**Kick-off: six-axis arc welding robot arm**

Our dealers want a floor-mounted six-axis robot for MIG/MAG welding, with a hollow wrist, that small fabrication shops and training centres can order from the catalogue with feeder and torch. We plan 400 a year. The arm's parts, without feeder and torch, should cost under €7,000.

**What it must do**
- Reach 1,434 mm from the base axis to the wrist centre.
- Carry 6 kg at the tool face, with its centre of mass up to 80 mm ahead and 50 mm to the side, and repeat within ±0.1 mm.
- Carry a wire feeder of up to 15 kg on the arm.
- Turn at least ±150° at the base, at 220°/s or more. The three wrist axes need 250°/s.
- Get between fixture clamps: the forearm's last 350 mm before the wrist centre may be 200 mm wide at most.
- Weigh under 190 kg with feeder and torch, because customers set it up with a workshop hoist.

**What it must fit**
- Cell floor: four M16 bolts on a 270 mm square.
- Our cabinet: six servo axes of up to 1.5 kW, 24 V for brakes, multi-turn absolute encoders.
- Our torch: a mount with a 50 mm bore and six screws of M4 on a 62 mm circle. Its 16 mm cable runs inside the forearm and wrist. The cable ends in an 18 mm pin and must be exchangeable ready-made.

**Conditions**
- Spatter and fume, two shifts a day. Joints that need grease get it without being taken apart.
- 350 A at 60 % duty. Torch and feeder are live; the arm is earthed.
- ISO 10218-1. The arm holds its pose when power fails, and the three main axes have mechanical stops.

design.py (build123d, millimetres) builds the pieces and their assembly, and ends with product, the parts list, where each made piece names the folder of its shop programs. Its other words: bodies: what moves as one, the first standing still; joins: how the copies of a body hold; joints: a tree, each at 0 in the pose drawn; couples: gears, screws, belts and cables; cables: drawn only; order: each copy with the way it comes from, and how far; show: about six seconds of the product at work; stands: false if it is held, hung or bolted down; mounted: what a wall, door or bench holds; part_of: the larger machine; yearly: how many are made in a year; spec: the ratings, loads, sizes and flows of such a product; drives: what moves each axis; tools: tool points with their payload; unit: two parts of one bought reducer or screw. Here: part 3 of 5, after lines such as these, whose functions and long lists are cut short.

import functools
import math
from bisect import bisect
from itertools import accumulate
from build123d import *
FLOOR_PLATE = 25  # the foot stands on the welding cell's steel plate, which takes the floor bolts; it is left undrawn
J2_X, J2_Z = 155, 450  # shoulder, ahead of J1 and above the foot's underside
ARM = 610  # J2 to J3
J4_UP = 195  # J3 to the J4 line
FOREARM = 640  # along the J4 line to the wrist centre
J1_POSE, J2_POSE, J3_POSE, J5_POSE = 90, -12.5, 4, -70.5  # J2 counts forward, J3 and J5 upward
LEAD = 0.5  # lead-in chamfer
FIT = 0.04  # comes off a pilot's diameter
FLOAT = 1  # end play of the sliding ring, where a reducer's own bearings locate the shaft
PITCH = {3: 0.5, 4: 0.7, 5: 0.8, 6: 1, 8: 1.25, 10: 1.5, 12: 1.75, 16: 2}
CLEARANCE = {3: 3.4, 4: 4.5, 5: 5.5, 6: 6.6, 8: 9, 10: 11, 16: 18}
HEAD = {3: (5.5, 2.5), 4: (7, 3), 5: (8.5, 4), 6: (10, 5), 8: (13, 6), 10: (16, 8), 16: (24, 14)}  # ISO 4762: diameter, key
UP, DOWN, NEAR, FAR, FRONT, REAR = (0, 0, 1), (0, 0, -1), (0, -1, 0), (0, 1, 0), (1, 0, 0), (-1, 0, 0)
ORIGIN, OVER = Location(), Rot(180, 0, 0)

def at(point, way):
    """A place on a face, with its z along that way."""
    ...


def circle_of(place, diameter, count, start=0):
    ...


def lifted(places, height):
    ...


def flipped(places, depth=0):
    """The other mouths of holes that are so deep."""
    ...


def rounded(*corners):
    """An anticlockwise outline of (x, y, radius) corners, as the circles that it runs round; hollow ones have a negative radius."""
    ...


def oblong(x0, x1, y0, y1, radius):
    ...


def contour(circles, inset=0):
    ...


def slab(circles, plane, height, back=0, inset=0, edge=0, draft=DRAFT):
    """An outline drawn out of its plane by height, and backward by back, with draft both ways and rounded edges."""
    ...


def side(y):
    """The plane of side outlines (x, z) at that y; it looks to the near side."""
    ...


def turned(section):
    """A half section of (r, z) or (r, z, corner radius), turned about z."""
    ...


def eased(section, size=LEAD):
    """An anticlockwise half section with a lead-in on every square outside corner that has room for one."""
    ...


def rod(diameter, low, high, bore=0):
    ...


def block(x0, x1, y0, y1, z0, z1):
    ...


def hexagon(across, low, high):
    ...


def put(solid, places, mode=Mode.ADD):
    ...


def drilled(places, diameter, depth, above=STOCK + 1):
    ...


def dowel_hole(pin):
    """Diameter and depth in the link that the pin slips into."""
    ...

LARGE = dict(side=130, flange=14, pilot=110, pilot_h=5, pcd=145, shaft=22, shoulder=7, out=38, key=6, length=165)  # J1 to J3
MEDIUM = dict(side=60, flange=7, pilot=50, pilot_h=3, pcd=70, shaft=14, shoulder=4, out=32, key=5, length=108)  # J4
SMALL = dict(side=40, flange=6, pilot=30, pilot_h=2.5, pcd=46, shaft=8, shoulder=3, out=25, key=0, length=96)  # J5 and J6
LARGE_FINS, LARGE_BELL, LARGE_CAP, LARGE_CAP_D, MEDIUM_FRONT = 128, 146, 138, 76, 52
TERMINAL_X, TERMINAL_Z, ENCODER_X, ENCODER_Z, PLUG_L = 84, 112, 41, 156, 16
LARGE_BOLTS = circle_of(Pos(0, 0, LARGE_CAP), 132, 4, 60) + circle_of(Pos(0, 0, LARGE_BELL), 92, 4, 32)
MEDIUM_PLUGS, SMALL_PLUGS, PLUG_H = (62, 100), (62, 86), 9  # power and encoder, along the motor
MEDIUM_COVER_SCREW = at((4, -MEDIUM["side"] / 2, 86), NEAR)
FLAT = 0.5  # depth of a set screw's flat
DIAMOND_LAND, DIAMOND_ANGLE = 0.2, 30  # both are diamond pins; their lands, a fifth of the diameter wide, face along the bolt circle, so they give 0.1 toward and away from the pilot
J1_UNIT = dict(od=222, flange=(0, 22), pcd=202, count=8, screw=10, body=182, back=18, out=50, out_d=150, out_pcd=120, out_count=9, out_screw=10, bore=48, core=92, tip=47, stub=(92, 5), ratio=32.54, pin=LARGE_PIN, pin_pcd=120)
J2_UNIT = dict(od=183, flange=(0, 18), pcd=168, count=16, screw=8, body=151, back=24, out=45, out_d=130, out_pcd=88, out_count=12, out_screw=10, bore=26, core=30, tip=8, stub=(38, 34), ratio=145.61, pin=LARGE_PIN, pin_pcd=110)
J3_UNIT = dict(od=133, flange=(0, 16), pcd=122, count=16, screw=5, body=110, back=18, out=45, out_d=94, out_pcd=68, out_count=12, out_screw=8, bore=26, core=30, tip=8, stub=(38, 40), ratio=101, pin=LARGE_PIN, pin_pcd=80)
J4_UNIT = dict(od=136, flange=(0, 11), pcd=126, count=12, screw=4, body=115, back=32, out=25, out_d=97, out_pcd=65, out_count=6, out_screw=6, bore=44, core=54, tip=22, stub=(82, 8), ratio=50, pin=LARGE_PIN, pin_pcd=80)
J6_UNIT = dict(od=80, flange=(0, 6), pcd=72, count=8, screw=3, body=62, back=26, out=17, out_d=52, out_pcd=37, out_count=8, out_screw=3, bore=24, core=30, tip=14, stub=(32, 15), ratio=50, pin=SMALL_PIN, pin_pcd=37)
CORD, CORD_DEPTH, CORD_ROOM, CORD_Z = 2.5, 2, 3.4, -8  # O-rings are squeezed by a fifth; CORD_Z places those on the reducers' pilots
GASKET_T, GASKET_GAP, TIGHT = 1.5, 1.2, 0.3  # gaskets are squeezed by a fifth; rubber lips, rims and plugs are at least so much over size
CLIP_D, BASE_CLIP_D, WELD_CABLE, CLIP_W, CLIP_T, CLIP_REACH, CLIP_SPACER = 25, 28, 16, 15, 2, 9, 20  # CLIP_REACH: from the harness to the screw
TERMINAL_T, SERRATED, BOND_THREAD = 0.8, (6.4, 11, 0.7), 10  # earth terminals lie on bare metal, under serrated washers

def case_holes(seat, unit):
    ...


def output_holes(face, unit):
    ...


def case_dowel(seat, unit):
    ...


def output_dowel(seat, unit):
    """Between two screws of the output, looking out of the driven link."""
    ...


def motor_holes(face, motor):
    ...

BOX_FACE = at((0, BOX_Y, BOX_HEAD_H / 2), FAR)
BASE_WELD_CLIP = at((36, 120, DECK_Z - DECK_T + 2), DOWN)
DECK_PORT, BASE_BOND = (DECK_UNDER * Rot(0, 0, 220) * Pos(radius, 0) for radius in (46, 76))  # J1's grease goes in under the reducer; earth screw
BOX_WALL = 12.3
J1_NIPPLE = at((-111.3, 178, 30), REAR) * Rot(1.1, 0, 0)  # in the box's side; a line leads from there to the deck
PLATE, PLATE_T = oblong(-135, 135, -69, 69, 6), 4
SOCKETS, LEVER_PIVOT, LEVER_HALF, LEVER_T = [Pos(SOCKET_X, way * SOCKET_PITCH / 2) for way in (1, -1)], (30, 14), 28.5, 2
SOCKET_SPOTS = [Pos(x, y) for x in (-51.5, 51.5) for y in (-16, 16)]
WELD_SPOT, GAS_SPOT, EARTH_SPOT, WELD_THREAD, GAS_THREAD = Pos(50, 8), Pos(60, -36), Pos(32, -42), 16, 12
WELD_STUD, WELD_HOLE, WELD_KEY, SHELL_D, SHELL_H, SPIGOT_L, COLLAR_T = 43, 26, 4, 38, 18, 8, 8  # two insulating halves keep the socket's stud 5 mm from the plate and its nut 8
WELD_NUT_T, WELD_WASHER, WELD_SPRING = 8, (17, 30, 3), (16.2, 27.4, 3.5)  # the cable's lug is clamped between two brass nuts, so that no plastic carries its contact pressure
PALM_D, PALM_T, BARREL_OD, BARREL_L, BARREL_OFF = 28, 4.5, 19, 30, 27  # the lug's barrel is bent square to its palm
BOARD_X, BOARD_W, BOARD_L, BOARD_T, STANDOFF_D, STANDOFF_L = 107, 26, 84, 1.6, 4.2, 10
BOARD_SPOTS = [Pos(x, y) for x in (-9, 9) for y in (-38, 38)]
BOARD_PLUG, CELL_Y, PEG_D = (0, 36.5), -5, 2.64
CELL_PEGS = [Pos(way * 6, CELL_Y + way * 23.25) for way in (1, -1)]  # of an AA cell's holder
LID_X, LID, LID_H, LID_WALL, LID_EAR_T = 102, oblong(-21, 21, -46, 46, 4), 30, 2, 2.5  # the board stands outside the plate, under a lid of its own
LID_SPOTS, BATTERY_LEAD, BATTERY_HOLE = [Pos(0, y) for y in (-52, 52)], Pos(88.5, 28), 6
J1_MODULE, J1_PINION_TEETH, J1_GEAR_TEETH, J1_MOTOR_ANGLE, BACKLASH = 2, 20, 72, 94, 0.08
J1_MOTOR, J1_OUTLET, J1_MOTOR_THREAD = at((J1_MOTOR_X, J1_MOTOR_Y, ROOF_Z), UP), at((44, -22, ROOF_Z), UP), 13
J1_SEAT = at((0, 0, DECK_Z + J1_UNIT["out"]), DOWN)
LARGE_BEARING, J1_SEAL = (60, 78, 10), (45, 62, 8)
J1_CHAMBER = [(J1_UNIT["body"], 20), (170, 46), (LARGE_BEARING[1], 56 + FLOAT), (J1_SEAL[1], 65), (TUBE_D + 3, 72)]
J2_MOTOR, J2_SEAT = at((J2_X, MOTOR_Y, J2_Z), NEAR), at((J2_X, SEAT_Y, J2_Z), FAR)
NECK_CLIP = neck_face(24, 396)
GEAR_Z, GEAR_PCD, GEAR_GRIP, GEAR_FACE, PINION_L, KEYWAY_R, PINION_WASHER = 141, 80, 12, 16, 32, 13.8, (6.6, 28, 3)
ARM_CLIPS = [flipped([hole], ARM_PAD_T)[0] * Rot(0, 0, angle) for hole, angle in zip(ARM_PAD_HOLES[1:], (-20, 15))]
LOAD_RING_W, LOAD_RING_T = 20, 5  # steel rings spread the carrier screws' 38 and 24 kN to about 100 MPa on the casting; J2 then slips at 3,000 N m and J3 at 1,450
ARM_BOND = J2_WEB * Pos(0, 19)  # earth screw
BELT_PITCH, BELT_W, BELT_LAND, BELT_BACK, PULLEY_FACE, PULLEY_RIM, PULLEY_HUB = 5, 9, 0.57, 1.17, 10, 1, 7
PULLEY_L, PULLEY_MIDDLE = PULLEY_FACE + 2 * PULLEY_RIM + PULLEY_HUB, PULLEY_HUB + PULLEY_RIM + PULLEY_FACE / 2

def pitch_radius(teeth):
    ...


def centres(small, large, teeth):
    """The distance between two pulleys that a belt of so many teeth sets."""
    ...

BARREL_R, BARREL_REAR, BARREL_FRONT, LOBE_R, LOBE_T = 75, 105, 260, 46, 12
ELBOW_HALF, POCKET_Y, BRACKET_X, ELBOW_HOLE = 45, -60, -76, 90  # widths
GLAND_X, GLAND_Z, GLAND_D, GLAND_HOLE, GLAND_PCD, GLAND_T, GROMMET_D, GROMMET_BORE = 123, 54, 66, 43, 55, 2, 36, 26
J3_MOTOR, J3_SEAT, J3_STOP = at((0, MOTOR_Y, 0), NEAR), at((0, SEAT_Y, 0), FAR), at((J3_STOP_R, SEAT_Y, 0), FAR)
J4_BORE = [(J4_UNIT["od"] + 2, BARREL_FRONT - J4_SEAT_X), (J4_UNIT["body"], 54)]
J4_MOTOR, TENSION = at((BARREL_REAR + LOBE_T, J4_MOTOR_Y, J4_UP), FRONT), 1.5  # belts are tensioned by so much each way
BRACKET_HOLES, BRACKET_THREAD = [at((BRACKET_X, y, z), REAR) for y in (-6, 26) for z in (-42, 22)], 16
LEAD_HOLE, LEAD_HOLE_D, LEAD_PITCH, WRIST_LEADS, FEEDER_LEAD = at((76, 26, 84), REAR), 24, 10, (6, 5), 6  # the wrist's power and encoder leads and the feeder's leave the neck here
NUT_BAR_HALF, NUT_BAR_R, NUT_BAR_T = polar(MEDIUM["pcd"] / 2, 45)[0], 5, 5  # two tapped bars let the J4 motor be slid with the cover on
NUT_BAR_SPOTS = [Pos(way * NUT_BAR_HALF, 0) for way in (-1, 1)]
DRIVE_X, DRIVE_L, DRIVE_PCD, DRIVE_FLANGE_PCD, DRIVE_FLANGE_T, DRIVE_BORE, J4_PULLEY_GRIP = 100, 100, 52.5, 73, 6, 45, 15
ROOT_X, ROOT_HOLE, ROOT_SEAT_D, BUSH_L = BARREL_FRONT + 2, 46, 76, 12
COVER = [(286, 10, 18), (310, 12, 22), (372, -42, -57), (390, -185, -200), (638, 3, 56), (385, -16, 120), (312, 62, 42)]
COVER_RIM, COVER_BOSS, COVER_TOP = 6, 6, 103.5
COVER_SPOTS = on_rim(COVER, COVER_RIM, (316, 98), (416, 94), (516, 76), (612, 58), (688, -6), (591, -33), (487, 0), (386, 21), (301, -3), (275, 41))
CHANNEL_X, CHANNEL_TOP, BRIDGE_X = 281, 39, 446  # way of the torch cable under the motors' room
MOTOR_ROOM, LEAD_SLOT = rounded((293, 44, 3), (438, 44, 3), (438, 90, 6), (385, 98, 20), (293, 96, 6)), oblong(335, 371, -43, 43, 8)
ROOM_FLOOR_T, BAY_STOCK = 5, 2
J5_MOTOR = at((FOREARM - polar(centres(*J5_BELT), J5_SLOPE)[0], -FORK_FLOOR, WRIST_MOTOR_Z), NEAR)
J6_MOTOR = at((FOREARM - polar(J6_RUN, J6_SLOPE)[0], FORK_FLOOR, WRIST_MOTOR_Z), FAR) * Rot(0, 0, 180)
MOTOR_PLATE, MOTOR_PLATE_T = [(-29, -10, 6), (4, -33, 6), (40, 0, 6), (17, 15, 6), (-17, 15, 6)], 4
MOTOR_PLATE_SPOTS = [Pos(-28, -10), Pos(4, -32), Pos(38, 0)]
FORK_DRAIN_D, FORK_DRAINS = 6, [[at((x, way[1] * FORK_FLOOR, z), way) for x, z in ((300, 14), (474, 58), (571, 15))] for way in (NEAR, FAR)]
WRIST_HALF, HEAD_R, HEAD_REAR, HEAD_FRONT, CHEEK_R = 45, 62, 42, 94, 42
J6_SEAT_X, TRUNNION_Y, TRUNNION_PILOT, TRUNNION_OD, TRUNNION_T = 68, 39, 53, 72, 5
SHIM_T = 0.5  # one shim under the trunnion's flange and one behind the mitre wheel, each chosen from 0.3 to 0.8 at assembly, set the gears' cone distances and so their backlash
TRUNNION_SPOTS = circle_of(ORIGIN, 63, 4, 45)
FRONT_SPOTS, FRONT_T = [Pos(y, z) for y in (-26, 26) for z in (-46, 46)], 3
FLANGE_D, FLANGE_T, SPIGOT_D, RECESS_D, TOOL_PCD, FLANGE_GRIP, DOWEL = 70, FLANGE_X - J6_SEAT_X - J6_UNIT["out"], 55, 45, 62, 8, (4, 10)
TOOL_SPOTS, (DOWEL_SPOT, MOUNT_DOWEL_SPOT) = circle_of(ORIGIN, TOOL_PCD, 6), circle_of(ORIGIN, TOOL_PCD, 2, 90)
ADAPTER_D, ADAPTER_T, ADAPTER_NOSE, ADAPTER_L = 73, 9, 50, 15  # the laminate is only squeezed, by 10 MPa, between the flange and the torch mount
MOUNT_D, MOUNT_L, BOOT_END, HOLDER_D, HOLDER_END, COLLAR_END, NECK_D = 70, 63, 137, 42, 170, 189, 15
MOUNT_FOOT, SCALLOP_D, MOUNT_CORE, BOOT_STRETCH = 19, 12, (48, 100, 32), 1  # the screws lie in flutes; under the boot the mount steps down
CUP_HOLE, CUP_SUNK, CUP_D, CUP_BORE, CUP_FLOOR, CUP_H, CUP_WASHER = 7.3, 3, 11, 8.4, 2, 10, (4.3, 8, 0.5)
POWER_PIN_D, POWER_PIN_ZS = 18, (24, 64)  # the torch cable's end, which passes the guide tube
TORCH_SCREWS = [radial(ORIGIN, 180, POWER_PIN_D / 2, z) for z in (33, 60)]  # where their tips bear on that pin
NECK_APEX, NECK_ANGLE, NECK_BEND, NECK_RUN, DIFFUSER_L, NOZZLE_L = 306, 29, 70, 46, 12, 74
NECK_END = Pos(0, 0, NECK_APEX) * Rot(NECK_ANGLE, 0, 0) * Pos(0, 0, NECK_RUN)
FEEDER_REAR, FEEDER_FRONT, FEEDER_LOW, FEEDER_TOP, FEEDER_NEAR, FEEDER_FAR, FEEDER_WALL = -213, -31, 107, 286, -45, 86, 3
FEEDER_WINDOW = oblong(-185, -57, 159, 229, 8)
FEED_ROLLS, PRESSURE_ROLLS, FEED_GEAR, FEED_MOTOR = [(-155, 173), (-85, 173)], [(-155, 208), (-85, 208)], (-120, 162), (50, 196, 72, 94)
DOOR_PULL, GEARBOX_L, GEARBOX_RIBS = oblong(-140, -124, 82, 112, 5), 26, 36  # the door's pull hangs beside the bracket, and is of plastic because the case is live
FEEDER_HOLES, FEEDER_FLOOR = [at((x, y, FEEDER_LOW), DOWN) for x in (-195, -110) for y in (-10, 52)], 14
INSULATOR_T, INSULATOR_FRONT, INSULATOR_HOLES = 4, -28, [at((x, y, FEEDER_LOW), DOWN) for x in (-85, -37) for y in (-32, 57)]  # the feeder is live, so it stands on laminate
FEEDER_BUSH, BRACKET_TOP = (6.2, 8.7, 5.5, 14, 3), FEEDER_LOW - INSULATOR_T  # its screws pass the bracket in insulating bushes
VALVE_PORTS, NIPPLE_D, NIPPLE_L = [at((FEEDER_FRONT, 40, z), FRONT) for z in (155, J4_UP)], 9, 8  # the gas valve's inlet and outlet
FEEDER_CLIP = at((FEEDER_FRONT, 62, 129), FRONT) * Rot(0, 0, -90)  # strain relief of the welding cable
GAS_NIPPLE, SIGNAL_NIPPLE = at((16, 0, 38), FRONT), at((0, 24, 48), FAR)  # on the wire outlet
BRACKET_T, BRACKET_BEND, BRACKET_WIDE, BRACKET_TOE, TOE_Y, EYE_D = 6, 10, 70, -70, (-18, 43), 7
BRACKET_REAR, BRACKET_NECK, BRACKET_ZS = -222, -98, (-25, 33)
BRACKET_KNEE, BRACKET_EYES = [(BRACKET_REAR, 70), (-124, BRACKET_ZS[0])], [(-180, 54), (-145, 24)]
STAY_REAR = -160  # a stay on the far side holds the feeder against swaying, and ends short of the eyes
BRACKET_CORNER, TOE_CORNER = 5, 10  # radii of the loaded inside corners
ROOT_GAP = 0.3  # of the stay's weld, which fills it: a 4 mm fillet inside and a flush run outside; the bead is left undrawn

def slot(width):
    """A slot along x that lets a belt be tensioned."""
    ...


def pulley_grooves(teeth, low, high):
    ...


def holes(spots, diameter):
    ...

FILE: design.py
@functools.cache
def make_cover_gasket():
    with BuildPart() as gasket:
        with BuildSketch(mode=Mode.PRIVATE) as opening:
            add(Face(contour(COVER, COVER_RIM)))
            holes(COVER_SPOTS, 2 * COVER_BOSS)
        with BuildSketch() as flat:
            add(Face(contour(COVER, 0.3)))
            add(opening.sketch, mode=Mode.SUBTRACT)
            holes(COVER_SPOTS, CLEARANCE[4])
        extrude(flat.sketch, GASKET_T, UP)
    return gasket.part


@functools.cache
def make_motor_plate():
    with BuildPart() as plate:
        with BuildSketch() as flat:
            add(Face(contour(MOTOR_PLATE)))
            Circle(SMALL["pilot"] / 2 + 0.1, mode=Mode.SUBTRACT)
            holes(motor_holes(OVER, SMALL), 4)
            add([spot * Face(contour(slot(CLEARANCE[4]))) for spot in MOTOR_PLATE_SPOTS], mode=Mode.SUBTRACT)
        extrude(flat.sketch, MOTOR_PLATE_T, UP)
    return plate.part


@functools.cache
def make_nut_bar():
    with BuildPart() as bar:
        with BuildSketch():
            SlotCenterToCenter(2 * NUT_BAR_HALF, 2 * NUT_BAR_R)
            holes(NUT_BAR_SPOTS, 5)
        extrude(amount=NUT_BAR_T)
    return bar.part


def make_front_plate():
    with BuildPart() as plate:
        with BuildSketch():
            Circle(HEAD_R - 0.5)
            Rectangle(2 * WRIST_HALF - 1, 2 * HEAD_R, mode=Mode.INTERSECT)
            Circle(FLANGE_D / 2 + 1, mode=Mode.SUBTRACT)
            holes(FRONT_SPOTS, CLEARANCE[4])
        extrude(amount=FRONT_T)
    return plate.part


def make_mesh_shim():
    with BuildPart() as shim:
        with BuildSketch():
            Circle(TRUNNION_OD / 2)
            Circle(TRUNNION_PILOT / 2 + 0.15, mode=Mode.SUBTRACT)
            holes(TRUNNION_SPOTS, CLEARANCE[4])
        extrude(amount=SHIM_T)
    return shim.part


def make_pinion_washer():
    return washer(*PINION_WASHER)


def load_ring(unit):
    with BuildPart() as ring:
        with BuildSketch():
            Circle((unit["out_pcd"] + LOAD_RING_W) / 2)
            Circle((unit["out_pcd"] - LOAD_RING_W) / 2, mode=Mode.SUBTRACT)
            holes(output_holes(ORIGIN, unit), CLEARANCE[unit["out_screw"]])
        extrude(amount=LOAD_RING_T)
    return ring.part


def make_j2_load_ring():
    return load_ring(J2_UNIT)


def make_j3_load_ring():
    return load_ring(J3_UNIT)


def make_feeder_insulator():
    with BuildPart() as plate:
        add(block(BRACKET_REAR, INSULATOR_FRONT, FEEDER_NEAR, BRACKET_WIDE, BRACKET_TOP, FEEDER_LOW))
        drilled(FEEDER_HOLES, CLEARANCE[6], 1, INSULATOR_T)
        drilled(INSULATOR_HOLES, CLEARANCE[4], 1, INSULATOR_T)
    return plate.part


def make_feeder_bracket():
    """A side plate with two flanges bent away from the viewer: one under the feeder, one on the elbow.
    A stay is bent back from the second, and welded under the first from both sides, so that the bracket is a closed frame."""
    outer = BRACKET_BEND + BRACKET_T
    top, front, inner, far, under = BRACKET_TOP - outer, BRACKET_X - outer, FEEDER_NEAR + outer, BRACKET_WIDE - outer, BRACKET_TOP - BRACKET_T
    low, high = BRACKET_ZS
    neck = [(front, low), (front, high), (BRACKET_NECK, high)]
    with BuildPart() as bracket:
        with BuildSketch(side(FEEDER_NEAR + BRACKET_T)) as plate:
            with BuildLine():
                Polyline((BRACKET_REAR, top), *BRACKET_KNEE, *neck, (BRACKET_NECK, top), close=True)
            make_face()
            fillet(plate.vertices().sort_by_distance(neck[-1])[0], BRACKET_CORNER)
            holes(BRACKET_EYES, EYE_D)
        extrude(plate.sketch, BRACKET_T, NEAR)
        with BuildSketch(side(BRACKET_WIDE)) as stay:
            with BuildLine():
                Polyline((STAY_REAR, under - ROOT_GAP), BRACKET_KNEE[1], *neck, (BRACKET_NECK, under - ROOT_GAP), close=True)
            make_face()
            fillet(stay.vertices().sort_by_distance(neck[-1])[0], BRACKET_CORNER)
        extrude(stay.sketch, BRACKET_T, NEAR)
        with BuildSketch(Plane.YZ.offset(BRACKET_X)) as foot:
            with BuildLine():
                Polyline((inner, high), (inner, low), (TOE_Y[0], low), (TOE_Y[0], BRACKET_TOE), (TOE_Y[1], BRACKET_TOE), (TOE_Y[1], low), (far, low), (far, high), close=True)
            make_face()
            fillet([foot.vertices().sort_by_distance((y, low))[0] for y in TOE_Y], TOE_CORNER)
        extrude(foot.sketch, BRACKET_T, REAR)
        ring = rod(2 * outer, 0, 300, 2 * BRACKET_BEND)
        add(at((BRACKET_REAR, inner, top), FRONT) * ring & block(BRACKET_REAR, BRACKET_NECK, FEEDER_NEAR, inner, top, BRACKET_TOP))
        add(Pos(front, inner, low) * ring & block(front, BRACKET_X, FEEDER_NEAR, inner, low, high))
        add(Pos(front, far, low) * ring & block(front, BRACKET_X, far, BRACKET_WIDE, low, high))
        add(block(BRACKET_REAR, BRACKET_NECK, inner, BRACKET_WIDE, under, BRACKET_TOP))
        drilled(lifted(FEEDER_HOLES, INSULATOR_T), CLEARANCE[8], 1, BRACKET_T)
        drilled(BRACKET_HOLES, CLEARANCE[8], 1, BRACKET_T)
    return bracket.part


def make_battery_board():
    with BuildPart() as board:
        with BuildSketch():
            Rectangle(BOARD_W, BOARD_L)
            holes(BOARD_SPOTS, 3.2)
            holes(CELL_PEGS, PEG_D)
        extrude(amount=BOARD_T)
    return board.part


# ---- Standard parts ----

@functools.cache
def screw(size, length):
    """ISO 4762."""
    head, key = HEAD[size]
    with BuildPart() as part:
        add(turned([(0, -length), (size / 2 - 0.6 * PITCH[size], -length), (size / 2, 0.6 * PITCH[size] - length), (size / 2, 0), (head / 2, 0), (head / 2, 0.9 * size), (head / 2 - 0.1 * size, size), (0, size)]))
        add(hexagon(key, 0.45 * size, size), mode=Mode.SUBTRACT)
    return part.part


@functools.cache
def button_screw(length):
    """ISO 7380, M4."""
    with BuildPart() as part:
        add(turned([(0, -length), (1.55, -length), (2, 0.5 - length), (2, 0), (3.8, 0), (3.8, 1, 0.6), (1.6, 2.2), (0, 2.2)]))
        add(hexagon(2.5, 0.9, 2.2), mode=Mode.SUBTRACT)
    return part.part


@functools.cache
def set_screw(size, length):
    """ISO 4026."""
    with BuildPart() as part:
        add(turned([(0, -length), (size / 2 - 0.5, -length), (size / 2, 0.5 - length), (size / 2, 0), (0, 0)]))
        add(hexagon(size / 2, -0.55 * size, 0), mode=Mode.SUBTRACT)
    return part.part


@functools.cache
def nut(size, across, height):
    with BuildPart() as part:
        add(hexagon(across, 0, height))
        add(rod(size, 0, height), mode=Mode.SUBTRACT)
    return part.part


@functools.cache
def washer(bore, outside, thickness):
    with BuildPart() as part:
        with BuildSketch():
            Circle(outside / 2)
            Circle(bore / 2, mode=Mode.SUBTRACT)
        extrude(amount=thickness)
    return part.part


@functools.cache
def bearing_ring(sizes, outer):
    """One ring of a ball bearing; the balls are drawn as a ridge of the inner ring."""
    bore, outside, width = sizes
    land, ball = (bore + 0.32 * (outside - bore)) / 2, 0.1 * (outside - bore)
    race = lambda gap: [(land + gap, 0.2 * width), (land + gap + ball, width / 2), (land + gap, 0.8 * width)]
    if outer:
        return turned(eased([(land + 0.2, 0), (outside / 2, 0), (outside / 2, width), (land + 0.2, width), *race(0.2)[:1:-1], (land + 0.05 + ball, width / 2), race(0.2)[0]], 0.3))
    return turned(eased([(bore / 2, 0), (land, 0), *race(0), (land, width), (bore / 2, width)], 0.3))


def circlip(groove_d, thickness, back, lug):
    """DIN 471."""
    inner = groove_d / 2
    with BuildPart() as ring:
        with BuildSketch():
            with Locations((0, 0.2 * back)):
                Circle(inner + 0.8 * back)
            with Locations((0, -inner - lug / 3)):
                RectangleRounded(2.4 * lug, lug, 1)
            Circle(inner, mode=Mode.SUBTRACT)
            Rectangle(0.6 * lug, 2 * groove_d, align=(Align.CENTER, Align.MAX), mode=Mode.SUBTRACT)
            holes([(way * 0.75 * lug, -inner - lug / 3) for way in (-1, 1)], 1.2)
        extrude(amount=thickness)
    return ring.part


@functools.cache
def o_ring(bore):
    with BuildPart() as ring:
        Torus((bore + CORD) / 2, CORD / 2)
    return ring.part


def make_shaft_seal():
    shaft, bore, width = J1_SEAL[0] / 2, (J1_SEAL[1] + TIGHT) / 2, J1_SEAL[2]
    return turned([(shaft + 1.8, 0), (bore - 0.6, 0), (bore, 0.8), (bore, width), (bore - 2.3, width), (bore - 2.3, 2.2), (shaft + 2.6, 2.2), (shaft + 2.6, 7.5), (shaft + 1.8, 7.5), (shaft - TIGHT, 5.8), (shaft + 1.6, 2.2)])


def slim_seal(shaft, bore, width):
    """One lip, without a spring; it faces +z."""
    inner, outer = shaft / 2, (bore + TIGHT) / 2
    return turned([(inner + 0.6, 0), (outer - 0.4, 0), (outer, 0.5), (outer, width), (outer - 1.2, width), (outer - 1.2, 1.2), (inner + 1.4, 1.2), (inner + 0.8, width), (inner - TIGHT / 2, width - 0.5)])


def make_lip_ring():
    mouth, gap = (J4_BORE[0][0] + TIGHT) / 2, ROOT_X - BARREL_FRONT + TIGHT
    return turned([(mouth - 5, -4), (mouth, -4), (mouth, 0), (BARREL_R - 1, 0), (BARREL_R - 1, gap), (BARREL_R - 2, gap), (mouth - 5, 0.5)])


@functools.cache
def grommet(bore, collar=0, hole=GROMMET_D):
    """Slit, so that it goes round a harness; a collar takes a cable tie."""
    inner, neck, lip, top = bore / 2, (hole + TIGHT) / 2, hole / 2 + 2.5, GLAND_T + 5
    end = [(inner + 2, top), (inner + 2, top + collar), (inner, top + collar)] if collar else [(inner, top)]
    return turned([(inner, -2.5), (lip, -2.5, 1), (lip, 0), (neck, 0), (neck, GLAND_T), (lip, GLAND_T), (lip, top, 2), *end])


def make_cable_tie():
    inner = CLIP_D / 2 + 2 - TIGHT
    with BuildPart() as tie:
        add([rod(2 * inner + 2.6, 0, 4.8, 2 * inner), block(inner + 0.5, inner + 6, -3.5, 3.5, -1.2, 6)])
    return tie.part


def make_lead_bush():
    """Slit; it grips each of the wrist's four leads, and the feeder's between them."""
    rim = (LEAD_HOLE_D + TIGHT) / 2
    with BuildPart() as bush:
        add(turned([(0, -10), (rim - 1, -10), (rim, -8), (rim, -0.5), (rim + 1.5, -0.5), (rim + 1.5, 3, 1), (0, 3)]))
        for diameter, low in zip(WRIST_LEADS, (-1, 1)):
            drilled([Pos(way * LEAD_PITCH / 2, -low * LEAD_PITCH / 2) for way in (-1, 1)], diameter, 11)
        drilled([ORIGIN], FEEDER_LEAD, 11)
    return bush.part


def wrist_plug(k, which):
    """Where the power or the encoder lead ends on a wrist motor."""
    return (J5_MOTOR, J6_MOTOR)[k] * OVER * at((SMALL["side"] / 2 + PLUG_H / 2, 8, SMALL_PLUGS[which]), FAR)


def make_lead_entry():
    """Slit; it closes the floor of the motors' room against spatter, and grips their leads."""
    floor = Plane.XY.offset(CHANNEL_TOP)
    with BuildPart() as entry:
        add([slab(LEAD_SLOT, floor, ROOM_FLOOR_T, inset=-TIGHT, draft=0), slab(LEAD_SLOT, floor, 0, 2, inset=-3, draft=0), slab(LEAD_SLOT, floor.offset(ROOM_FLOOR_T), 1.5, inset=-2, draft=0)])
        for which, diameter in enumerate(WRIST_LEADS):
            drilled([Pos(*tuple(wrist_plug(k, which).position)[:2], CHANNEL_TOP) for k in (0, 1)], diameter, 3, 8)
    return entry.part


@functools.cache
def make_hole_plug():
    shank = (FORK_DRAIN_D + TIGHT) / 2
    return turned([(0, -5), (shank - 0.6, -5), (shank, -3.5), (shank, 0), (shank + 1.5, 0), (shank + 1.5, 1.5, 0.8), (0, 1.5)])


@functools.cache
def p_clip(diameter):
    """DIN 3016; band and lining are drawn as one. The screw stands at the origin, and the harness runs along y."""
    reach, outer = diameter / 2 + CLIP_REACH, diameter / 2 + CLIP_T
    with BuildPart() as clip:
        add(slab(oblong(1 - CLIP_W / 2, reach, -CLIP_W / 2 + 0.5, CLIP_W / 2 - 0.5, 3), Plane.XY, CLIP_T, draft=0))
        put(rod(2 * outer - 0.2, -CLIP_W / 2, CLIP_W / 2), [at((reach, 0, outer), FAR)])
        put(rod(diameter + 0.2, -CLIP_W, CLIP_W), [at((reach, 0, outer), FAR)], Mode.SUBTRACT)
        drilled([ORIGIN], 6.4, 1)
    return clip.part


def dowel(pin):
    """ISO 2338."""
    return turned(eased([(0, 0), (pin[0] / 2, 0), (pin[0] / 2, pin[1]), (0, pin[1])], pin[0] / 10))


def diamond_pin(pin):
    """The half that slips into the link keeps two lands, at +y and -y; the other half is a round shank."""
    shank, head, half, land = pin[0] / 2, (pin[0] - FIT) / 2, pin[1] / 2, DIAMOND_LAND * pin[0]
    waist = land / 2 + math.sqrt(head ** 2 - land ** 2 / 4) * math.tan(math.radians(DIAMOND_ANGLE))
    with BuildPart() as part:
        add(turned(eased([(0, 0), (head, 0), (head, half), (shank, half), (shank, pin[1]), (0, pin[1])], pin[0] / 10)))
        with BuildSketch():
            Circle(pin[0])
            tip = waist / math.tan(math.radians(DIAMOND_ANGLE))
            Polygon((waist, 0), (0, tip), (-waist, 0), (0, -tip), align=None, mode=Mode.SUBTRACT)
        extrude(amount=half, mode=Mode.SUBTRACT)
    return part.part


def shoulder_bush(bore, shank, length, collar, thickness):
    return turned([(bore / 2, -length), (shank / 2, -length), (shank / 2, 0), (collar / 2, 0), (collar / 2, thickness), (bore / 2, thickness)])


def make_battery_grommet():
    neck, lip = (BATTERY_HOLE + TIGHT) / 2, BATTERY_HOLE / 2 + 1.5
    return turned([(1.5, -PLATE_T - 1.5), (lip, -PLATE_T - 1.5), (lip, -PLATE_T), (neck, -PLATE_T), (neck, 0), (lip, 0), (lip, 1.5), (1.5, 1.5)])


def hose_fitting(thread, inside, outside):
    """For a 6 mm hose or tube."""
    with BuildPart() as fitting:
        add([turned([(0, -inside), (thread / 2, -inside), (thread / 2, 0), (5.5, 0), (5.5, outside, 1), (0, outside)]), hexagon(12, 0, 6)])
        drilled([ORIGIN], thread / 2, inside, outside)
    return fitting.part


def make_ring_terminal():
    with BuildPart() as terminal:
        add([rod(11, 0, TERMINAL_T), block(-12, 0, -2.5, 2.5, 0, TERMINAL_T)])
        put(rod(5.5, 0, 11), [at((-9, 0, 3), REAR)])
        drilled([ORIGIN], 6.4, 1)
    return terminal.part


@functools.cache
def make_grease_nipple():
    """DIN 71412 A, M6."""
    with BuildPart() as nipple:
        add(turned([(0, -5.5), (2.4, -5.5), (3, -4.9), (3, 3), (2.45, 4.4), (2.45, 5.8), (3.25, 6.8), (3.25, 7.9), (1.6, 10.5), (0, 10.5)]))
        add(hexagon(7, 0, 3))
    return nipple.part


def make_eye_bolt():
    """DIN 580, M12."""
    with BuildPart() as bolt:
        add(turned([(0, -20.5), (5, -20.5), (6, -19.5), (6, 0), (15, 0), (15, 4.5), (3.5, 10), (0, 10)]))
        with Locations(Location((0, 0, 27.5), (90, 0, 0))):
            Torus(21, 6)
    return bolt.part


def belt(small, large, teeth):
    """In place round its pulleys: the first at the origin, the second on +x."""
    circles = [(0, 0, pitch_radius(small)), (centres(small, large, teeth), 0, pitch_radius(large))]
    line = contour(circles)
    start, inside = line.param_at_point((-pitch_radius(small), 0, 0)), []
    for k in range(teeth):
        for along, depth in ((-1.6, 0), (-1.1, 1.4), (-0.5, 1.95), (0.5, 1.95), (1.1, 1.4), (1.6, 0)):
            u = (start + (k + along / BELT_PITCH) / teeth) % 1
            inside.append(line.position_at(u) + Vector(UP).cross(line.tangent_at(u)) * (BELT_LAND + depth))
    with BuildPart() as part:
        extrude(Face(contour(circles, -BELT_BACK), [Wire.make_polygon(inside)]), BELT_W / 2, UP, both=True)
    return part.part


@functools.cache
def stock_pulley(teeth, bore, key=0, flanges=2):
    """Flanged, or only beside the hub, with its hub on z = 0 and a set screw on +x."""
    rim, hub, low = pitch_radius(teeth) + 2.5, bore / 2 + 6 + key / 2, PULLEY_HUB + PULLEY_RIM
    with BuildPart() as pulley:
        add(rod(2 * (pitch_radius(teeth) - BELT_LAND), low, low + PULLEY_FACE))
        pulley_grooves(teeth, low, low + PULLEY_FACE)
        add([rod(2 * hub, 0, PULLEY_HUB), rod(2 * rim, PULLEY_HUB, low), rod(2 * rim, low + PULLEY_FACE, PULLEY_L)][:1 + flanges])
        add(rod(bore, 0, PULLEY_L), mode=Mode.SUBTRACT)
        drilled([at((hub, 0, PULLEY_HUB / 2), FRONT)], 4, hub)
        if key:
            add(block(0, bore / 2 + key / 2 - 0.2, -key / 2, key / 2, 0, PULLEY_L), mode=Mode.SUBTRACT)
    return pulley.part


# ---- Reducers ----

def race(radius, z):
    """The section of a bearing's race, upward."""
    return [(radius, z - 2), (radius + 2, z), (radius, z + 2)]


def reducer_case(unit):
    body, (low, high), back, front = unit["body"] / 2, unit["flange"], -unit["back"], unit["out"] - 4
    inner, throat = unit["out_d"] / 2 + 0.05, unit["core"] / 2 + 0.5
    seal = [(body, CORD_Z - 1.7), (body - 2, CORD_Z - 1.7), (body - 2, CORD_Z + 1.7), (body, CORD_Z + 1.7)] if unit["out"] > 40 else []
    outside = [(body, back), *seal, (body, low)] if low > back else []
    with BuildPart() as case:
        add(turned(eased([(throat, back), *outside, (unit["od"] / 2, low), (unit["od"] / 2, high), (body, high), (body, front), (inner, front), *race(inner, front - 6)[::-1], (inner, back + 3), (throat, back + 3)])))
        drilled(case_holes(Pos(0, 0, high), unit), CLEARANCE[unit["screw"]], high - low, 0)
        drilled([case_dowel(Pos(0, 0, high), unit)], unit["pin"][0], high - low, 0)
    return case.part


def output_depth(unit):
    return 2 * unit["out_screw"] + 4


def reducer_output(unit):
    outer, inner, back, out = unit["out_d"] / 2, unit["core"] / 2 + 0.05, 3.5 - unit["back"], unit["out"]
    with BuildPart() as output:
        add(turned(eased([(inner, back), (outer, back), *race(outer, out - 10), (outer, out), (unit["bore"] / 2, out), (unit["bore"] / 2, out - 2), (inner, out - 2), *race(inner, 2)[::-1]])))
        drilled(output_holes(Pos(0, 0, out), unit), unit["out_screw"], output_depth(unit), 0)
        drilled(flipped([output_dowel(ORIGIN, unit)]), unit["pin"][0], unit["pin"][1] / 2, 0)
        if unit is J1_UNIT:  # grease ways to the cranks
            drilled(circle_of(Pos(0, 0, out), 78, 3, 100), 12, 2, 0)
    return output.part


GEAR_THREADS = circle_of(Pos(0, 0, -J1_UNIT["back"] - J1_UNIT["stub"][1]) * OVER, GEAR_PCD, 6)
DRIVE_THREADS = circle_of(Pos(0, 0, -J4_UNIT["back"] - J4_UNIT["stub"][1]) * OVER, DRIVE_FLANGE_PCD, 6, 30)


def reducer_input(unit):
    core, stub, neck, end = unit["core"] / 2, unit["stub"][0] / 2, -unit["back"] - 0.5, -unit["back"] - unit["stub"][1]
    bore = unit["bore"] / 2 if unit in (J1_UNIT, J4_UNIT, J6_UNIT) else 0
    with BuildPart() as shaft:
        add(turned(eased([(bore, end), (stub, end), *([(stub, neck), (core, neck)] if stub != core else []), *race(core, 2), (core, unit["tip"]), (bore, unit["tip"])])))
        if unit is J1_UNIT:
            drilled(GEAR_THREADS, 5, 12, 0)
        elif unit is J4_UNIT:
            drilled(DRIVE_THREADS, 4, 7.5, 0)
            add(rod(50, end, end + 2.5), mode=Mode.SUBTRACT)
        elif unit in (J2_UNIT, J3_UNIT):  # keyed socket for the motor's shaft, and the draw screw's hole
            deep = end + LARGE["out"] - LARGE["shoulder"] + 0.5
            add([rod(LARGE["shaft"], end, deep), block(0, KEYWAY_R, -LARGE["key"] / 2, LARGE["key"] / 2, end, deep), rod(CLEARANCE[6], end, unit["tip"])], mode=Mode.SUBTRACT)
        else:
            add(block(stub - FLAT, stub + 1, -stub, stub, end, neck - 1), mode=Mode.SUBTRACT)
    return shaft.part


# ---- Servo motors ----

def motor_inside(motor):
    """Radius of the windings' room, its two ends, and the radius of the rotor's journals."""
    return 0.4 * motor["side"], motor["flange"], round(0.74 * motor["length"]), motor["shaft"] / 2 + 1.5


def motor_core(motor):
    """Adds the pilot to a housing and hollows it."""
    room, front, rear, journal = motor_inside(motor)
    bore, cap, end = journal + 0.05, 0.24 * motor["side"], motor["length"] - 3
    add(turned(eased([(0, -motor["pilot_h"]), (motor["pilot"] / 2, -motor["pilot_h"]), (motor["pilot"] / 2, 1), (0, 1)])))
    add(turned([(0, -9), (bore, -9), (bore, front), (room, front), (room, rear), (bore, rear), (bore, rear + 6), (cap, rear + 6), (cap, end), (0, end)]), mode=Mode.SUBTRACT)


@functools.cache
def make_large_housing():
    half, flange = LARGE["side"] / 2, LARGE["flange"]
    with BuildPart() as housing:
        add(slab(oblong(-half, half, -half, half, 12), Plane.XY, flange, draft=0))
        add(turned([(0, flange), (half - 3, flange), (half - 3, LARGE_FINS), (half, LARGE_FINS), (half, LARGE_CAP, 2), (53, LARGE_CAP), (53, LARGE_BELL, 2), (LARGE_CAP_D / 2, LARGE_BELL),
                    (LARGE_CAP_D / 2, LARGE["length"], 5), (0, LARGE["length"])]))
        put(block(half - 4, half, -1, 1, flange, LARGE_FINS), [Rot(0, 0, 90 * k + 5 * n) for k in range(4) for n in range(-4, 7)])  # fins
        put(rod(12, flange - LARGE_CAP, 0), LARGE_BOLTS[:4])
        add(slab(oblong(half - 8, TERMINAL_X, -18, 18, 4), Plane.XY.offset(TERMINAL_Z - 18), 40, draft=0))
        add(block(30, ENCODER_X, -10, 10, LARGE_BELL, LARGE["length"] - 1))
        drilled(motor_holes(Pos(0, 0, flange), LARGE), CLEARANCE[8], flange, 0)
        drilled(LARGE_BOLTS, 4, 8, 0)
        motor_core(LARGE)
    return housing.part


@functools.cache
def square_housing(side_length):
    """The 60 and 40 frames: a square bar with its corners cut back for the screws."""
    motor, plugs = (MEDIUM, MEDIUM_PLUGS) if side_length == MEDIUM["side"] else (SMALL, SMALL_PLUGS)
    half = side_length / 2
    with BuildPart() as housing:
        add(slab(oblong(-half, half, -half, half, 3), Plane.XY, motor["length"], draft=0))
        put(slab(oblong(-4.6 if motor is MEDIUM else -4, 20, -8, 8, 4), Plane.XY, motor["length"], draft=0), circle_of(Pos(0, 0, motor["flange"]), motor["pcd"], 4, 45), Mode.SUBTRACT)
        drilled(motor_holes(Pos(0, 0, motor["flange"]), motor), CLEARANCE[5 if motor is MEDIUM else 4], motor["flange"], 0)
        if motor is MEDIUM:
            put(rod(5, -1, 0.8), [MEDIUM_COVER_SCREW])
        for z in plugs:
            add(block(half - 1, half + PLUG_H, -8, 8, z - 8, z + 8))
        motor_core(motor)
    return housing.part


def medium_housing(keep):
    with BuildPart() as housing:
        add(square_housing(MEDIUM["side"]))
        split(bisect_by=Plane.XY.offset(MEDIUM_FRONT), keep=keep)
    return housing.part

def motor_rotor(motor):
    room, front, rear, journal = motor_inside(motor)
    shaft, tip, step, drum = motor["shaft"] / 2, -motor["out"], -motor["shoulder"], 0.6 * room
    with BuildPart() as rotor:
        add(turned([(0, tip), (shaft - LEAD, tip), (shaft, tip + LEAD), (shaft, step), (journal, step), (journal, front + 0.1), (drum, front + 0.1), (drum, 0.76 * rear), (journal, 0.76 * rear),
                    (journal, rear - 2), (drum, rear - 2), (drum, rear - 0.1), (journal, rear - 0.1), (journal, rear + 9), (0, rear + 9)]))
        if motor["key"]:
            add(block(0, shaft + motor["key"] / 2 - 0.5, -motor["key"] / 2, motor["key"] / 2, tip + 2, step - 3))
        else:
            add(block(shaft - FLAT, shaft, -shaft, shaft, tip, step - 1), mode=Mode.SUBTRACT)
        if motor is LARGE:
            add(rod(6, tip, tip + 16), mode=Mode.SUBTRACT)
    return rotor.part


def motor_stator(motor):
    room, front, rear, _ = motor_inside(motor)
    return rod(2 * room, front + 2, 0.74 * rear, 1.2 * room + 1)


def motor_brake(motor):
    room, _, rear, journal = motor_inside(motor)
    return rod(2 * room, 0.8 * rear, rear - 2.3, 2 * journal + 2)


def motor_encoder(motor):
    return rod(0.48 * motor["side"], motor_inside(motor)[2] + 10, motor_inside(motor)[2] + 15)


@functools.cache
def make_motor_plug():
    with BuildPart() as plug:
        add(turned([(0, 0), (6.5, 0), (6.5, PLUG_L, 2), (0, PLUG_L)]))
        add([hexagon(15, 0, 4), hexagon(15, 6, 12)])
    return plug.part


# ---- Connectors on the base ----

def locking_lever():
    """At the +x end, shut: two cheeks on their pivots, which hook over the hood's studs, and the bar between them."""
    (x, z), cheek = LEVER_PIVOT, LEVER_HALF - 2.5
    with BuildPart() as lever:
        for y in (cheek, LEVER_T - cheek):
            add(slab([(x, z, 6), (x + 30, z + 20, 3), (x + 4, z + 24, 4)], side(y), LEVER_T, draft=0))
        put(rod(5, 1 - cheek, cheek - 1), [at((x + 30, 0, z + 20), FAR)])
        put(rod(6, 20, LEVER_HALF), [at((x, 0, z), way) for way in (NEAR, FAR)])
    return lever.part


@functools.cache
def socket_housing():
    """Its two levers are drawn shut, and in one with it"""
    with BuildPart() as housing:
        add(slab(oblong(-56.5, 56.5, -21.5, 21.5, 3), Plane.XY, 5, draft=0))
        add(slab(oblong(-46.5, 46.5, -21.5, 21.5, 3), Plane.XY.offset(5), 24, draft=0))
        add(slab(oblong(-43, 43, -18, 18, 2), Plane.XY.offset(14), 15, draft=0), mode=Mode.SUBTRACT)
        add(block(-39, 39, -14, 14, -16, 14))  # the keyed insert
        drilled(lifted(SOCKET_SPOTS, 5), CLEARANCE[4], 5, 0)
        put(locking_lever(), circle_of(ORIGIN, 0, 2))
    return housing.part


def make_power_socket():
    """Its insert has pins, so the signal cable's plug and the power cable's can't be swapped."""
    with BuildPart() as socket:
        add(socket_housing())
        put(rod(4, 14, 24), [Pos(x, y) for x in (-30, -12, 6) for y in (-9, 0, 9)])
        put(rod(1.6, 14, 22), [Pos(x, y) for x in (-23, -5, 13, 23, 28, 33) for y in (-9, -3, 3, 9)])
    return socket.part


def make_panel_socket():
    with BuildPart() as socket:
        add([socket_housing(), block(-39, 39, -14, 14, 14, 22)])
        drilled([Pos(6.5 * (k - 4.5), 6.5 * (row - 1.5), 22) for k in range(10) for row in range(4)], 2.5, 6, 0)
    return socket.part


def make_weld_socket():
    """The brass contact and its stud."""
    return turned([(0, -WELD_STUD), (WELD_THREAD / 2, -WELD_STUD), (WELD_THREAD / 2, 3), (11, 3), (11, SHELL_H - 2), (6.5, SHELL_H - 2), (6.5, -SPIGOT_L), (0, -SPIGOT_L)])


def make_socket_shell():
    """Moulded round the contact; its keyed spigot passes the plate."""
    spigot, key = WELD_HOLE / 2 - 0.15, WELD_KEY / 2 - 0.15
    with BuildPart() as shell:
        add(turned([(WELD_THREAD / 2, -SPIGOT_L), (spigot, -SPIGOT_L), (spigot, 0), (SHELL_D / 2, 0), (SHELL_D / 2, SHELL_H, 2), (11, SHELL_H), (11, 3), (WELD_THREAD / 2, 3)]))
        add(block(spigot - 1, WELD_HOLE / 2 + key, -key, key, 0.5 - PLATE_T, 0))
    return shell.part


def make_socket_collar():
    """The rear insulating half, which laps over the shell's spigot."""
    lap, bore = SPIGOT_L - PLATE_T + 0.5, WELD_THREAD / 2 + 0.1
    return turned([(WELD_HOLE / 2, 0), (SHELL_D / 2, 0), (SHELL_D / 2, COLLAR_T, 1), (bore, COLLAR_T), (bore, lap), (WELD_HOLE / 2, lap)])


def make_welding_lug():
    """A copper tube, pressed flat at one end and bent; the cable is crimped in its barrel, which lies on +y."""
    with BuildPart() as lug:
        add(slab([(0, 0, PALM_D / 2), (0, BARREL_OFF, BARREL_OD / 2 + 0.5)], Plane.XY, PALM_T, draft=0))
        put(rod(BARREL_OD, 0, BARREL_L), [Pos(0, BARREL_OFF)])
        drilled([Pos(0, BARREL_OFF, BARREL_L)], WELD_CABLE, BARREL_L - PALM_T - 3)
        drilled([Pos(0, 0, PALM_T)], WELD_WASHER[0], PALM_T)
    return lug.part


def make_battery_lid():
    with BuildPart() as lid:
        add([slab(LID, Plane.XY, LID_H, edge=2, draft=0), slab([(0, spot.position.Y, 5) for spot in LID_SPOTS], Plane.XY, LID_EAR_T, draft=0)])
        add(slab(LID, Plane.XY, LID_H - LID_WALL, inset=LID_WALL, draft=0), mode=Mode.SUBTRACT)
        drilled(LID_SPOTS, CLEARANCE[4], 1)
    return lid.part


def make_gas_coupling():
    with BuildPart() as coupling:
        add(turned([(2, -18), (GAS_THREAD / 2, -18), (GAS_THREAD / 2, 0), (8, 0), (8, 26, 1), (2, 26)]))
        add(hexagon(17, 0, 6) - rod(4, 0, 6))
    return coupling.part


# ---- Wire feeder, in the elbow's frame ----

def feeder_outside():
    return slab(oblong(FEEDER_NEAR, FEEDER_FAR, FEEDER_LOW, FEEDER_TOP, 8), Plane.YZ.offset(FEEDER_REAR), FEEDER_FRONT - FEEDER_REAR, draft=0)


def make_feeder_case():
    with BuildPart() as case:
        add(feeder_outside())
        add(block(FEEDER_REAR + FEEDER_WALL, FEEDER_FRONT - FEEDER_WALL, FEEDER_NEAR + FEEDER_WALL, FEEDER_FAR - FEEDER_WALL, FEEDER_LOW + FEEDER_FLOOR, FEEDER_TOP - FEEDER_WALL), mode=Mode.SUBTRACT)
        add(slab(FEEDER_WINDOW, side(FEEDER_NEAR), 1, FEEDER_WALL + 1, draft=0), mode=Mode.SUBTRACT)
        put(rod(5, 0, 36), [at((x, FEEDER_NEAR + 16, FEEDER_TOP + 1), FRONT) for x in (FEEDER_REAR + 24, FEEDER_FRONT - 56)])  # the door's hinges
        put(rod(14, -18, 0), [FEEDER_CLIP])
        drilled([FEEDER_CLIP], 6, 15, 0)
        drilled(FEEDER_HOLES, 6, 12, 0)
        drilled(INSULATOR_HOLES, 4, 10, 0)
        drilled(VALVE_PORTS, NIPPLE_D, FEEDER_WALL)
    return case.part


def make_gas_valve():
    """Behind the case's front wall, which its two nipples pass."""
    inlet, outlet = (port.position for port in VALVE_PORTS)
    with BuildPart() as valve:
        add(block(inlet.X - 30, inlet.X - FEEDER_WALL, inlet.Y - 12, inlet.Y + 12, inlet.Z - 10, outlet.Z + 10))
        put(rod(NIPPLE_D, -FEEDER_WALL, NIPPLE_L, 4), VALVE_PORTS)
    return valve.part


def make_door_pull():
    (x0, *_), (x1, *_), (_, top, _) = DOOR_PULL[:3]
    with BuildPart() as pull:
        add(slab(DOOR_PULL, side(FEEDER_NEAR - 1), 2, draft=0))
        add(slab(DOOR_PULL, side(FEEDER_NEAR), 4, inset=3, draft=0), mode=Mode.SUBTRACT)
        add(block(x0 - 2, x1 + 2, FEEDER_NEAR - 2, FEEDER_NEAR + 4, top + 2.5, top + 4.5))
        add(feeder_outside(), mode=Mode.SUBTRACT)
    return pull.part


def make_feeder_window():
    return slab(FEEDER_WINDOW, side(FEEDER_NEAR), 0, FEEDER_WALL, draft=0)


def make_feeder_frame():
    """The plate that carries the rolls, with the two pressure arms."""
    middle = (FEED_ROLLS[0][0] + FEED_ROLLS[1][0]) / 2
    with BuildPart() as frame:
        add(block(FEEDER_REAR + FEEDER_WALL, FEEDER_FRONT - FEEDER_WALL, 8, 18, FEEDER_LOW + FEEDER_FLOOR, 250))
        for x, z in PRESSURE_ROLLS:
            add(slab([(x, z, 9), ((x + 3 * middle) / 4, z + 18, 6)], side(8), 2, draft=0))
    return frame.part


def make_feeder_guide():
    middle = (FEED_ROLLS[0][0] + FEED_ROLLS[1][0]) / 2
    with BuildPart() as guide:
        add(slab(rounded((middle - 19, 186, 3), (middle + 19, 186, 3), (middle + 17, 199, 2), (middle, 220, 2), (middle - 17, 199, 2)), side(8), 22, draft=0))
        put(rod(10, 0, 3), [at((middle, -14, J4_UP - 3), NEAR)])
    return guide.part


@functools.cache
def feed_roll(diameter, length):
    with BuildPart() as roll:
        add(turned([(0, 0), (diameter / 2 - 0.2, 0), (diameter / 2 - 0.2, length - 4, 1), (diameter / 2 - 4, length - 4), (diameter / 2 - 4, length - 6), (8, length - 6), (8, length, 1), (0, length)]))
        add(hexagon(5, length - 3, length), mode=Mode.SUBTRACT)
    return roll.part


def feed_motor(low, high):
    """A length of the feeder's motor, from the case's rear wall."""
    return turned([(0, low), (FEED_MOTOR[2] / 2, low), (FEED_MOTOR[2] / 2, high, 2), (0, high)])


def make_feeder_gearbox():
    with BuildPart() as gearbox:
        add(feed_motor(0, GEARBOX_L))
        put(block(-1.2, 1, -1.2, 1.2, 4, GEARBOX_L), circle_of(ORIGIN, FEED_MOTOR[2], GEARBOX_RIBS), Mode.SUBTRACT)
    return gearbox.part


@functools.cache
def make_feeder_stud():
    """The head of one of the feeder's own screws: at the door's edge, and on the motor."""
    with BuildPart() as stud:
        add(turned([(0, 0), (3.5, 0), (3.5, 2.5, 1), (0, 2.5)]))
        add(hexagon(2.5, 1, 2.5), mode=Mode.SUBTRACT)
    return stud.part


def make_wire_inlet():
    with BuildPart() as inlet:
        add(turned([(2, 0), (9, 0), (9, 30), (11, 30), (11, 55, 2), (2, 55)]))
        add([hexagon(24, 0, 16) - rod(4, 0, 16), hexagon(22, 20, 30) - rod(4, 20, 30)])
    return inlet.part


def make_wire_outlet():
    """The torch cable's connection, with the lug for the welding cable below it and nipples for gas and signal."""
    with BuildPart() as outlet:
        add(turned([(0, 0), (13, 0), (13, 27), (9.5, 27), (9.5, 64), (0, 64)]))
        add(slab(oblong(-13, 13, -32, 20, 3), Plane.XY.offset(6), 21, draft=0))
        put(hexagon(9, -18, 0), [SIGNAL_NIPPLE])
        put(rod(NIPPLE_D, -NIPPLE_L, 0), [GAS_NIPPLE])
    return outlet.part


# ---- Torch ----

def make_torch_mount():
    """Collision mount; the torch cable's power pin is clamped in it, and brings current, gas, wire and the switch's pair."""
    (core, step, neck), socket = MOUNT_CORE, POWER_PIN_D / 2
    with BuildPart() as mount:
        add(turned([(ADAPTER_NOSE / 2, ADAPTER_T), (MOUNT_D / 2 + 1, ADAPTER_T), (MOUNT_D / 2 + 1, MOUNT_FOOT), (MOUNT_D / 2 - 1, 23), (MOUNT_D / 2 - 1, 50, 1), (32, 50), (32, MOUNT_L), (core / 2, MOUNT_L), (core / 2, step),
                    (neck / 2, step), (neck / 2, BOOT_END), (0, BOOT_END), (0, POWER_PIN_ZS[1]), (socket, POWER_PIN_ZS[1]), (socket, ADAPTER_L + 4), (socket + 3, ADAPTER_L + 1), (ADAPTER_NOSE / 2, ADAPTER_L + 1)]))
        drilled(lifted(TOOL_SPOTS, MOUNT_FOOT), SCALLOP_D, 0, MOUNT_L)
        drilled(lifted(TOOL_SPOTS, MOUNT_FOOT), CUP_HOLE, MOUNT_FOOT)
        drilled(flipped([MOUNT_DOWEL_SPOT], -ADAPTER_T), *dowel_hole(DOWEL))
        drilled(TORCH_SCREWS, 5, 1, 20)
    return mount.part


def make_mount_cap():
    shank = (CUP_BORE + TIGHT) / 2
    return turned([(0, -3), (shank - 0.5, -3), (shank, -2), (shank, 0), (CUP_D / 2, 0), (CUP_D / 2, 1, 0.5), (0, 1)])


def make_torch_boot():
    """A bellows, stretched over the holder once the mount is screwed on."""
    folds = [(r - dent, z + step) for r, z in ((34, 94), (31, 103), (28, 112), (25, 121)) for dent, step in ((0, 0), (3, 4))]
    low, high = ((MOUNT_CORE[k] - BOOT_STRETCH) / 2 for k in (0, 2))
    return turned([(low, MOUNT_L), (32, MOUNT_L), (36, MOUNT_L + 4, 2), (36, 88, 6), *folds, (HOLDER_D / 2, 130), (HOLDER_D / 2 - 2, BOOT_END),
                   (high, BOOT_END), (high, 130), (33, 88), (33, MOUNT_L + 6), (low, MOUNT_L + 6)])


def make_torch_holder():
    with BuildPart() as holder:
        add(turned([(0, BOOT_END), (HOLDER_D / 2 - 3, BOOT_END), (HOLDER_D / 2, BOOT_END + 3), (HOLDER_D / 2, HOLDER_END - 4, 2), (12, HOLDER_END), (0, HOLDER_END)]))
        add(block(-8, 8, 10, 28, BOOT_END + 12, BOOT_END + 29))  # the neck's clamp
    return holder.part


def make_torch_neck():
    with BuildPart() as neck:
        with BuildLine() as path:
            FilletPolyline((0, 0, COLLAR_END), (0, 0, NECK_APEX), tuple(NECK_END.position), radius=NECK_BEND)
        with BuildSketch(Plane.XY.offset(COLLAR_END)):
            Circle(NECK_D / 2)
        sweep(path=path.line)
    return neck.part


def make_gas_nozzle():
    """With the contact tip inside it."""
    end = DIFFUSER_L + NOZZLE_L
    return turned([(0, DIFFUSER_L), (7, DIFFUSER_L), (7, 36), (8.5, 37), (8.5, end - 16), (7, end), (5.8, end), (6.5, 44), (3, 44), (3, end - 6), (1.5, end - 1), (0, end - 1)])


# ---- Where everything sits ----
FOOTING = Pos(0, 0, FLOOR_PLATE)
SHOULDER = FOOTING * Pos(J2_X, 0, J2_Z) * Rot(0, J2_POSE, 0)
ELBOW = SHOULDER * Pos(0, 0, ARM) * Rot(0, -J3_POSE, 0)
FORE = ELBOW * Pos(0, 0, J4_UP)
WRIST = FORE * Pos(FOREARM, 0, 0) * Rot(0, -J5_POSE, 0)
FRAMES = {body: frame for frame, bodies in (
    (FOOTING, ("base", "turret", "J1 gear", "J1 rotor", "J2 rotor")), (SHOULDER, ("lower arm",)), (ELBOW, ("elbow", "J3 rotor", "J4 rotor", "J4 input")),
    (FORE, ("forearm", "J5 rotor", "J5 input", "J6 rotor", "J6 idler")), (WRIST, ("wrist", "J6 shaft", "J6 input", "flange"))) for body in bodies}


def on(body, *places):
    return [(body, FRAMES[body] * place) for group in places for place in (group if isinstance(group, list) else [group])]


def on_each(seats, height=0):
    return [copy for body, place in seats for copy in on(body, place * Pos(0, 0, height))]


def each(place, spots, height=0):
    return [place * spot * Pos(0, 0, height) for spot in spots]


def turn(angle):
    return Rot(0, 0, angle)


def up(height):
    return Pos(0, 0, height)


def side_screw(pulley, radius, height=PULLEY_HUB / 2):
    return pulley * at((radius, 0, height), FRONT)


PLATE_FACE, GASKET_SINK, RING_SINK = BOX_FACE * up(GASKET_GAP + PLATE_T), (GASKET_T - GASKET_GAP) / 2, CORD_DEPTH / 2
EARTH_INSIDE = flipped([PLATE_FACE * EARTH_SPOT], PLATE_T)[0]
BOARD, LID_SEAT, WELD_INSIDE = PLATE_FACE * Pos(BOARD_X, 0, STANDOFF_L - PLATE_T), PLATE_FACE * Pos(LID_X, 0), flipped([PLATE_FACE * WELD_SPOT], PLATE_T)[0]
WELD_LUG = WELD_INSIDE * up(COLLAR_T + WELD_NUT_T) * turn(180)
BONDS = [("base", EARTH_INSIDE * turn(40)), ("base", BASE_BOND * turn(230)), ("lower arm", ARM_BOND * turn(130))]
GREASE_FITTINGS = [DECK_PORT, *flipped([J1_NIPPLE], BOX_WALL)]
NECK_SEAT, FEEDER_SEAT = NECK_CLIP * up(CLIP_SPACER), FEEDER_CLIP * up(CLIP_SPACER)
WELD_CLIPS = [("turret", NECK_SEAT), *[("lower arm", boss * turn(180)) for boss in ARM_CLIPS], ("base", BASE_WELD_CLIP), ("elbow", FEEDER_SEAT)]
HARNESS_CLIPS = [(body, clip * up(CLIP_T) * turn(180)) for body, clip in WELD_CLIPS[:3]]  # back to back with the welding cable's, under one screw
GEAR_TURN = J1_MOTOR_ANGLE + 180 / J1_GEAR_TEETH
GEAR, J1_SHAFT = up(GEAR_Z) * turn(GEAR_TURN), J1_MOTOR * turn(J1_MOTOR_ANGLE + 180)
J1_PINION, J1_BEARING = J1_SHAFT * up(-LARGE["shoulder"] - PINION_L), J1_SEAT * up(FLOAT - J1_CHAMBER[2][1])
LARGE_MOTORS = [("turret", J1_MOTOR * turn(-90)), ("turret", J2_MOTOR * turn(180)), ("elbow", J3_MOTOR)]
J4_CASE, J4_SHAFT, DRIVE = J4_MOTOR * turn(-90), J4_MOTOR * turn(180), at((DRIVE_X, 0, J4_UP), FRONT)
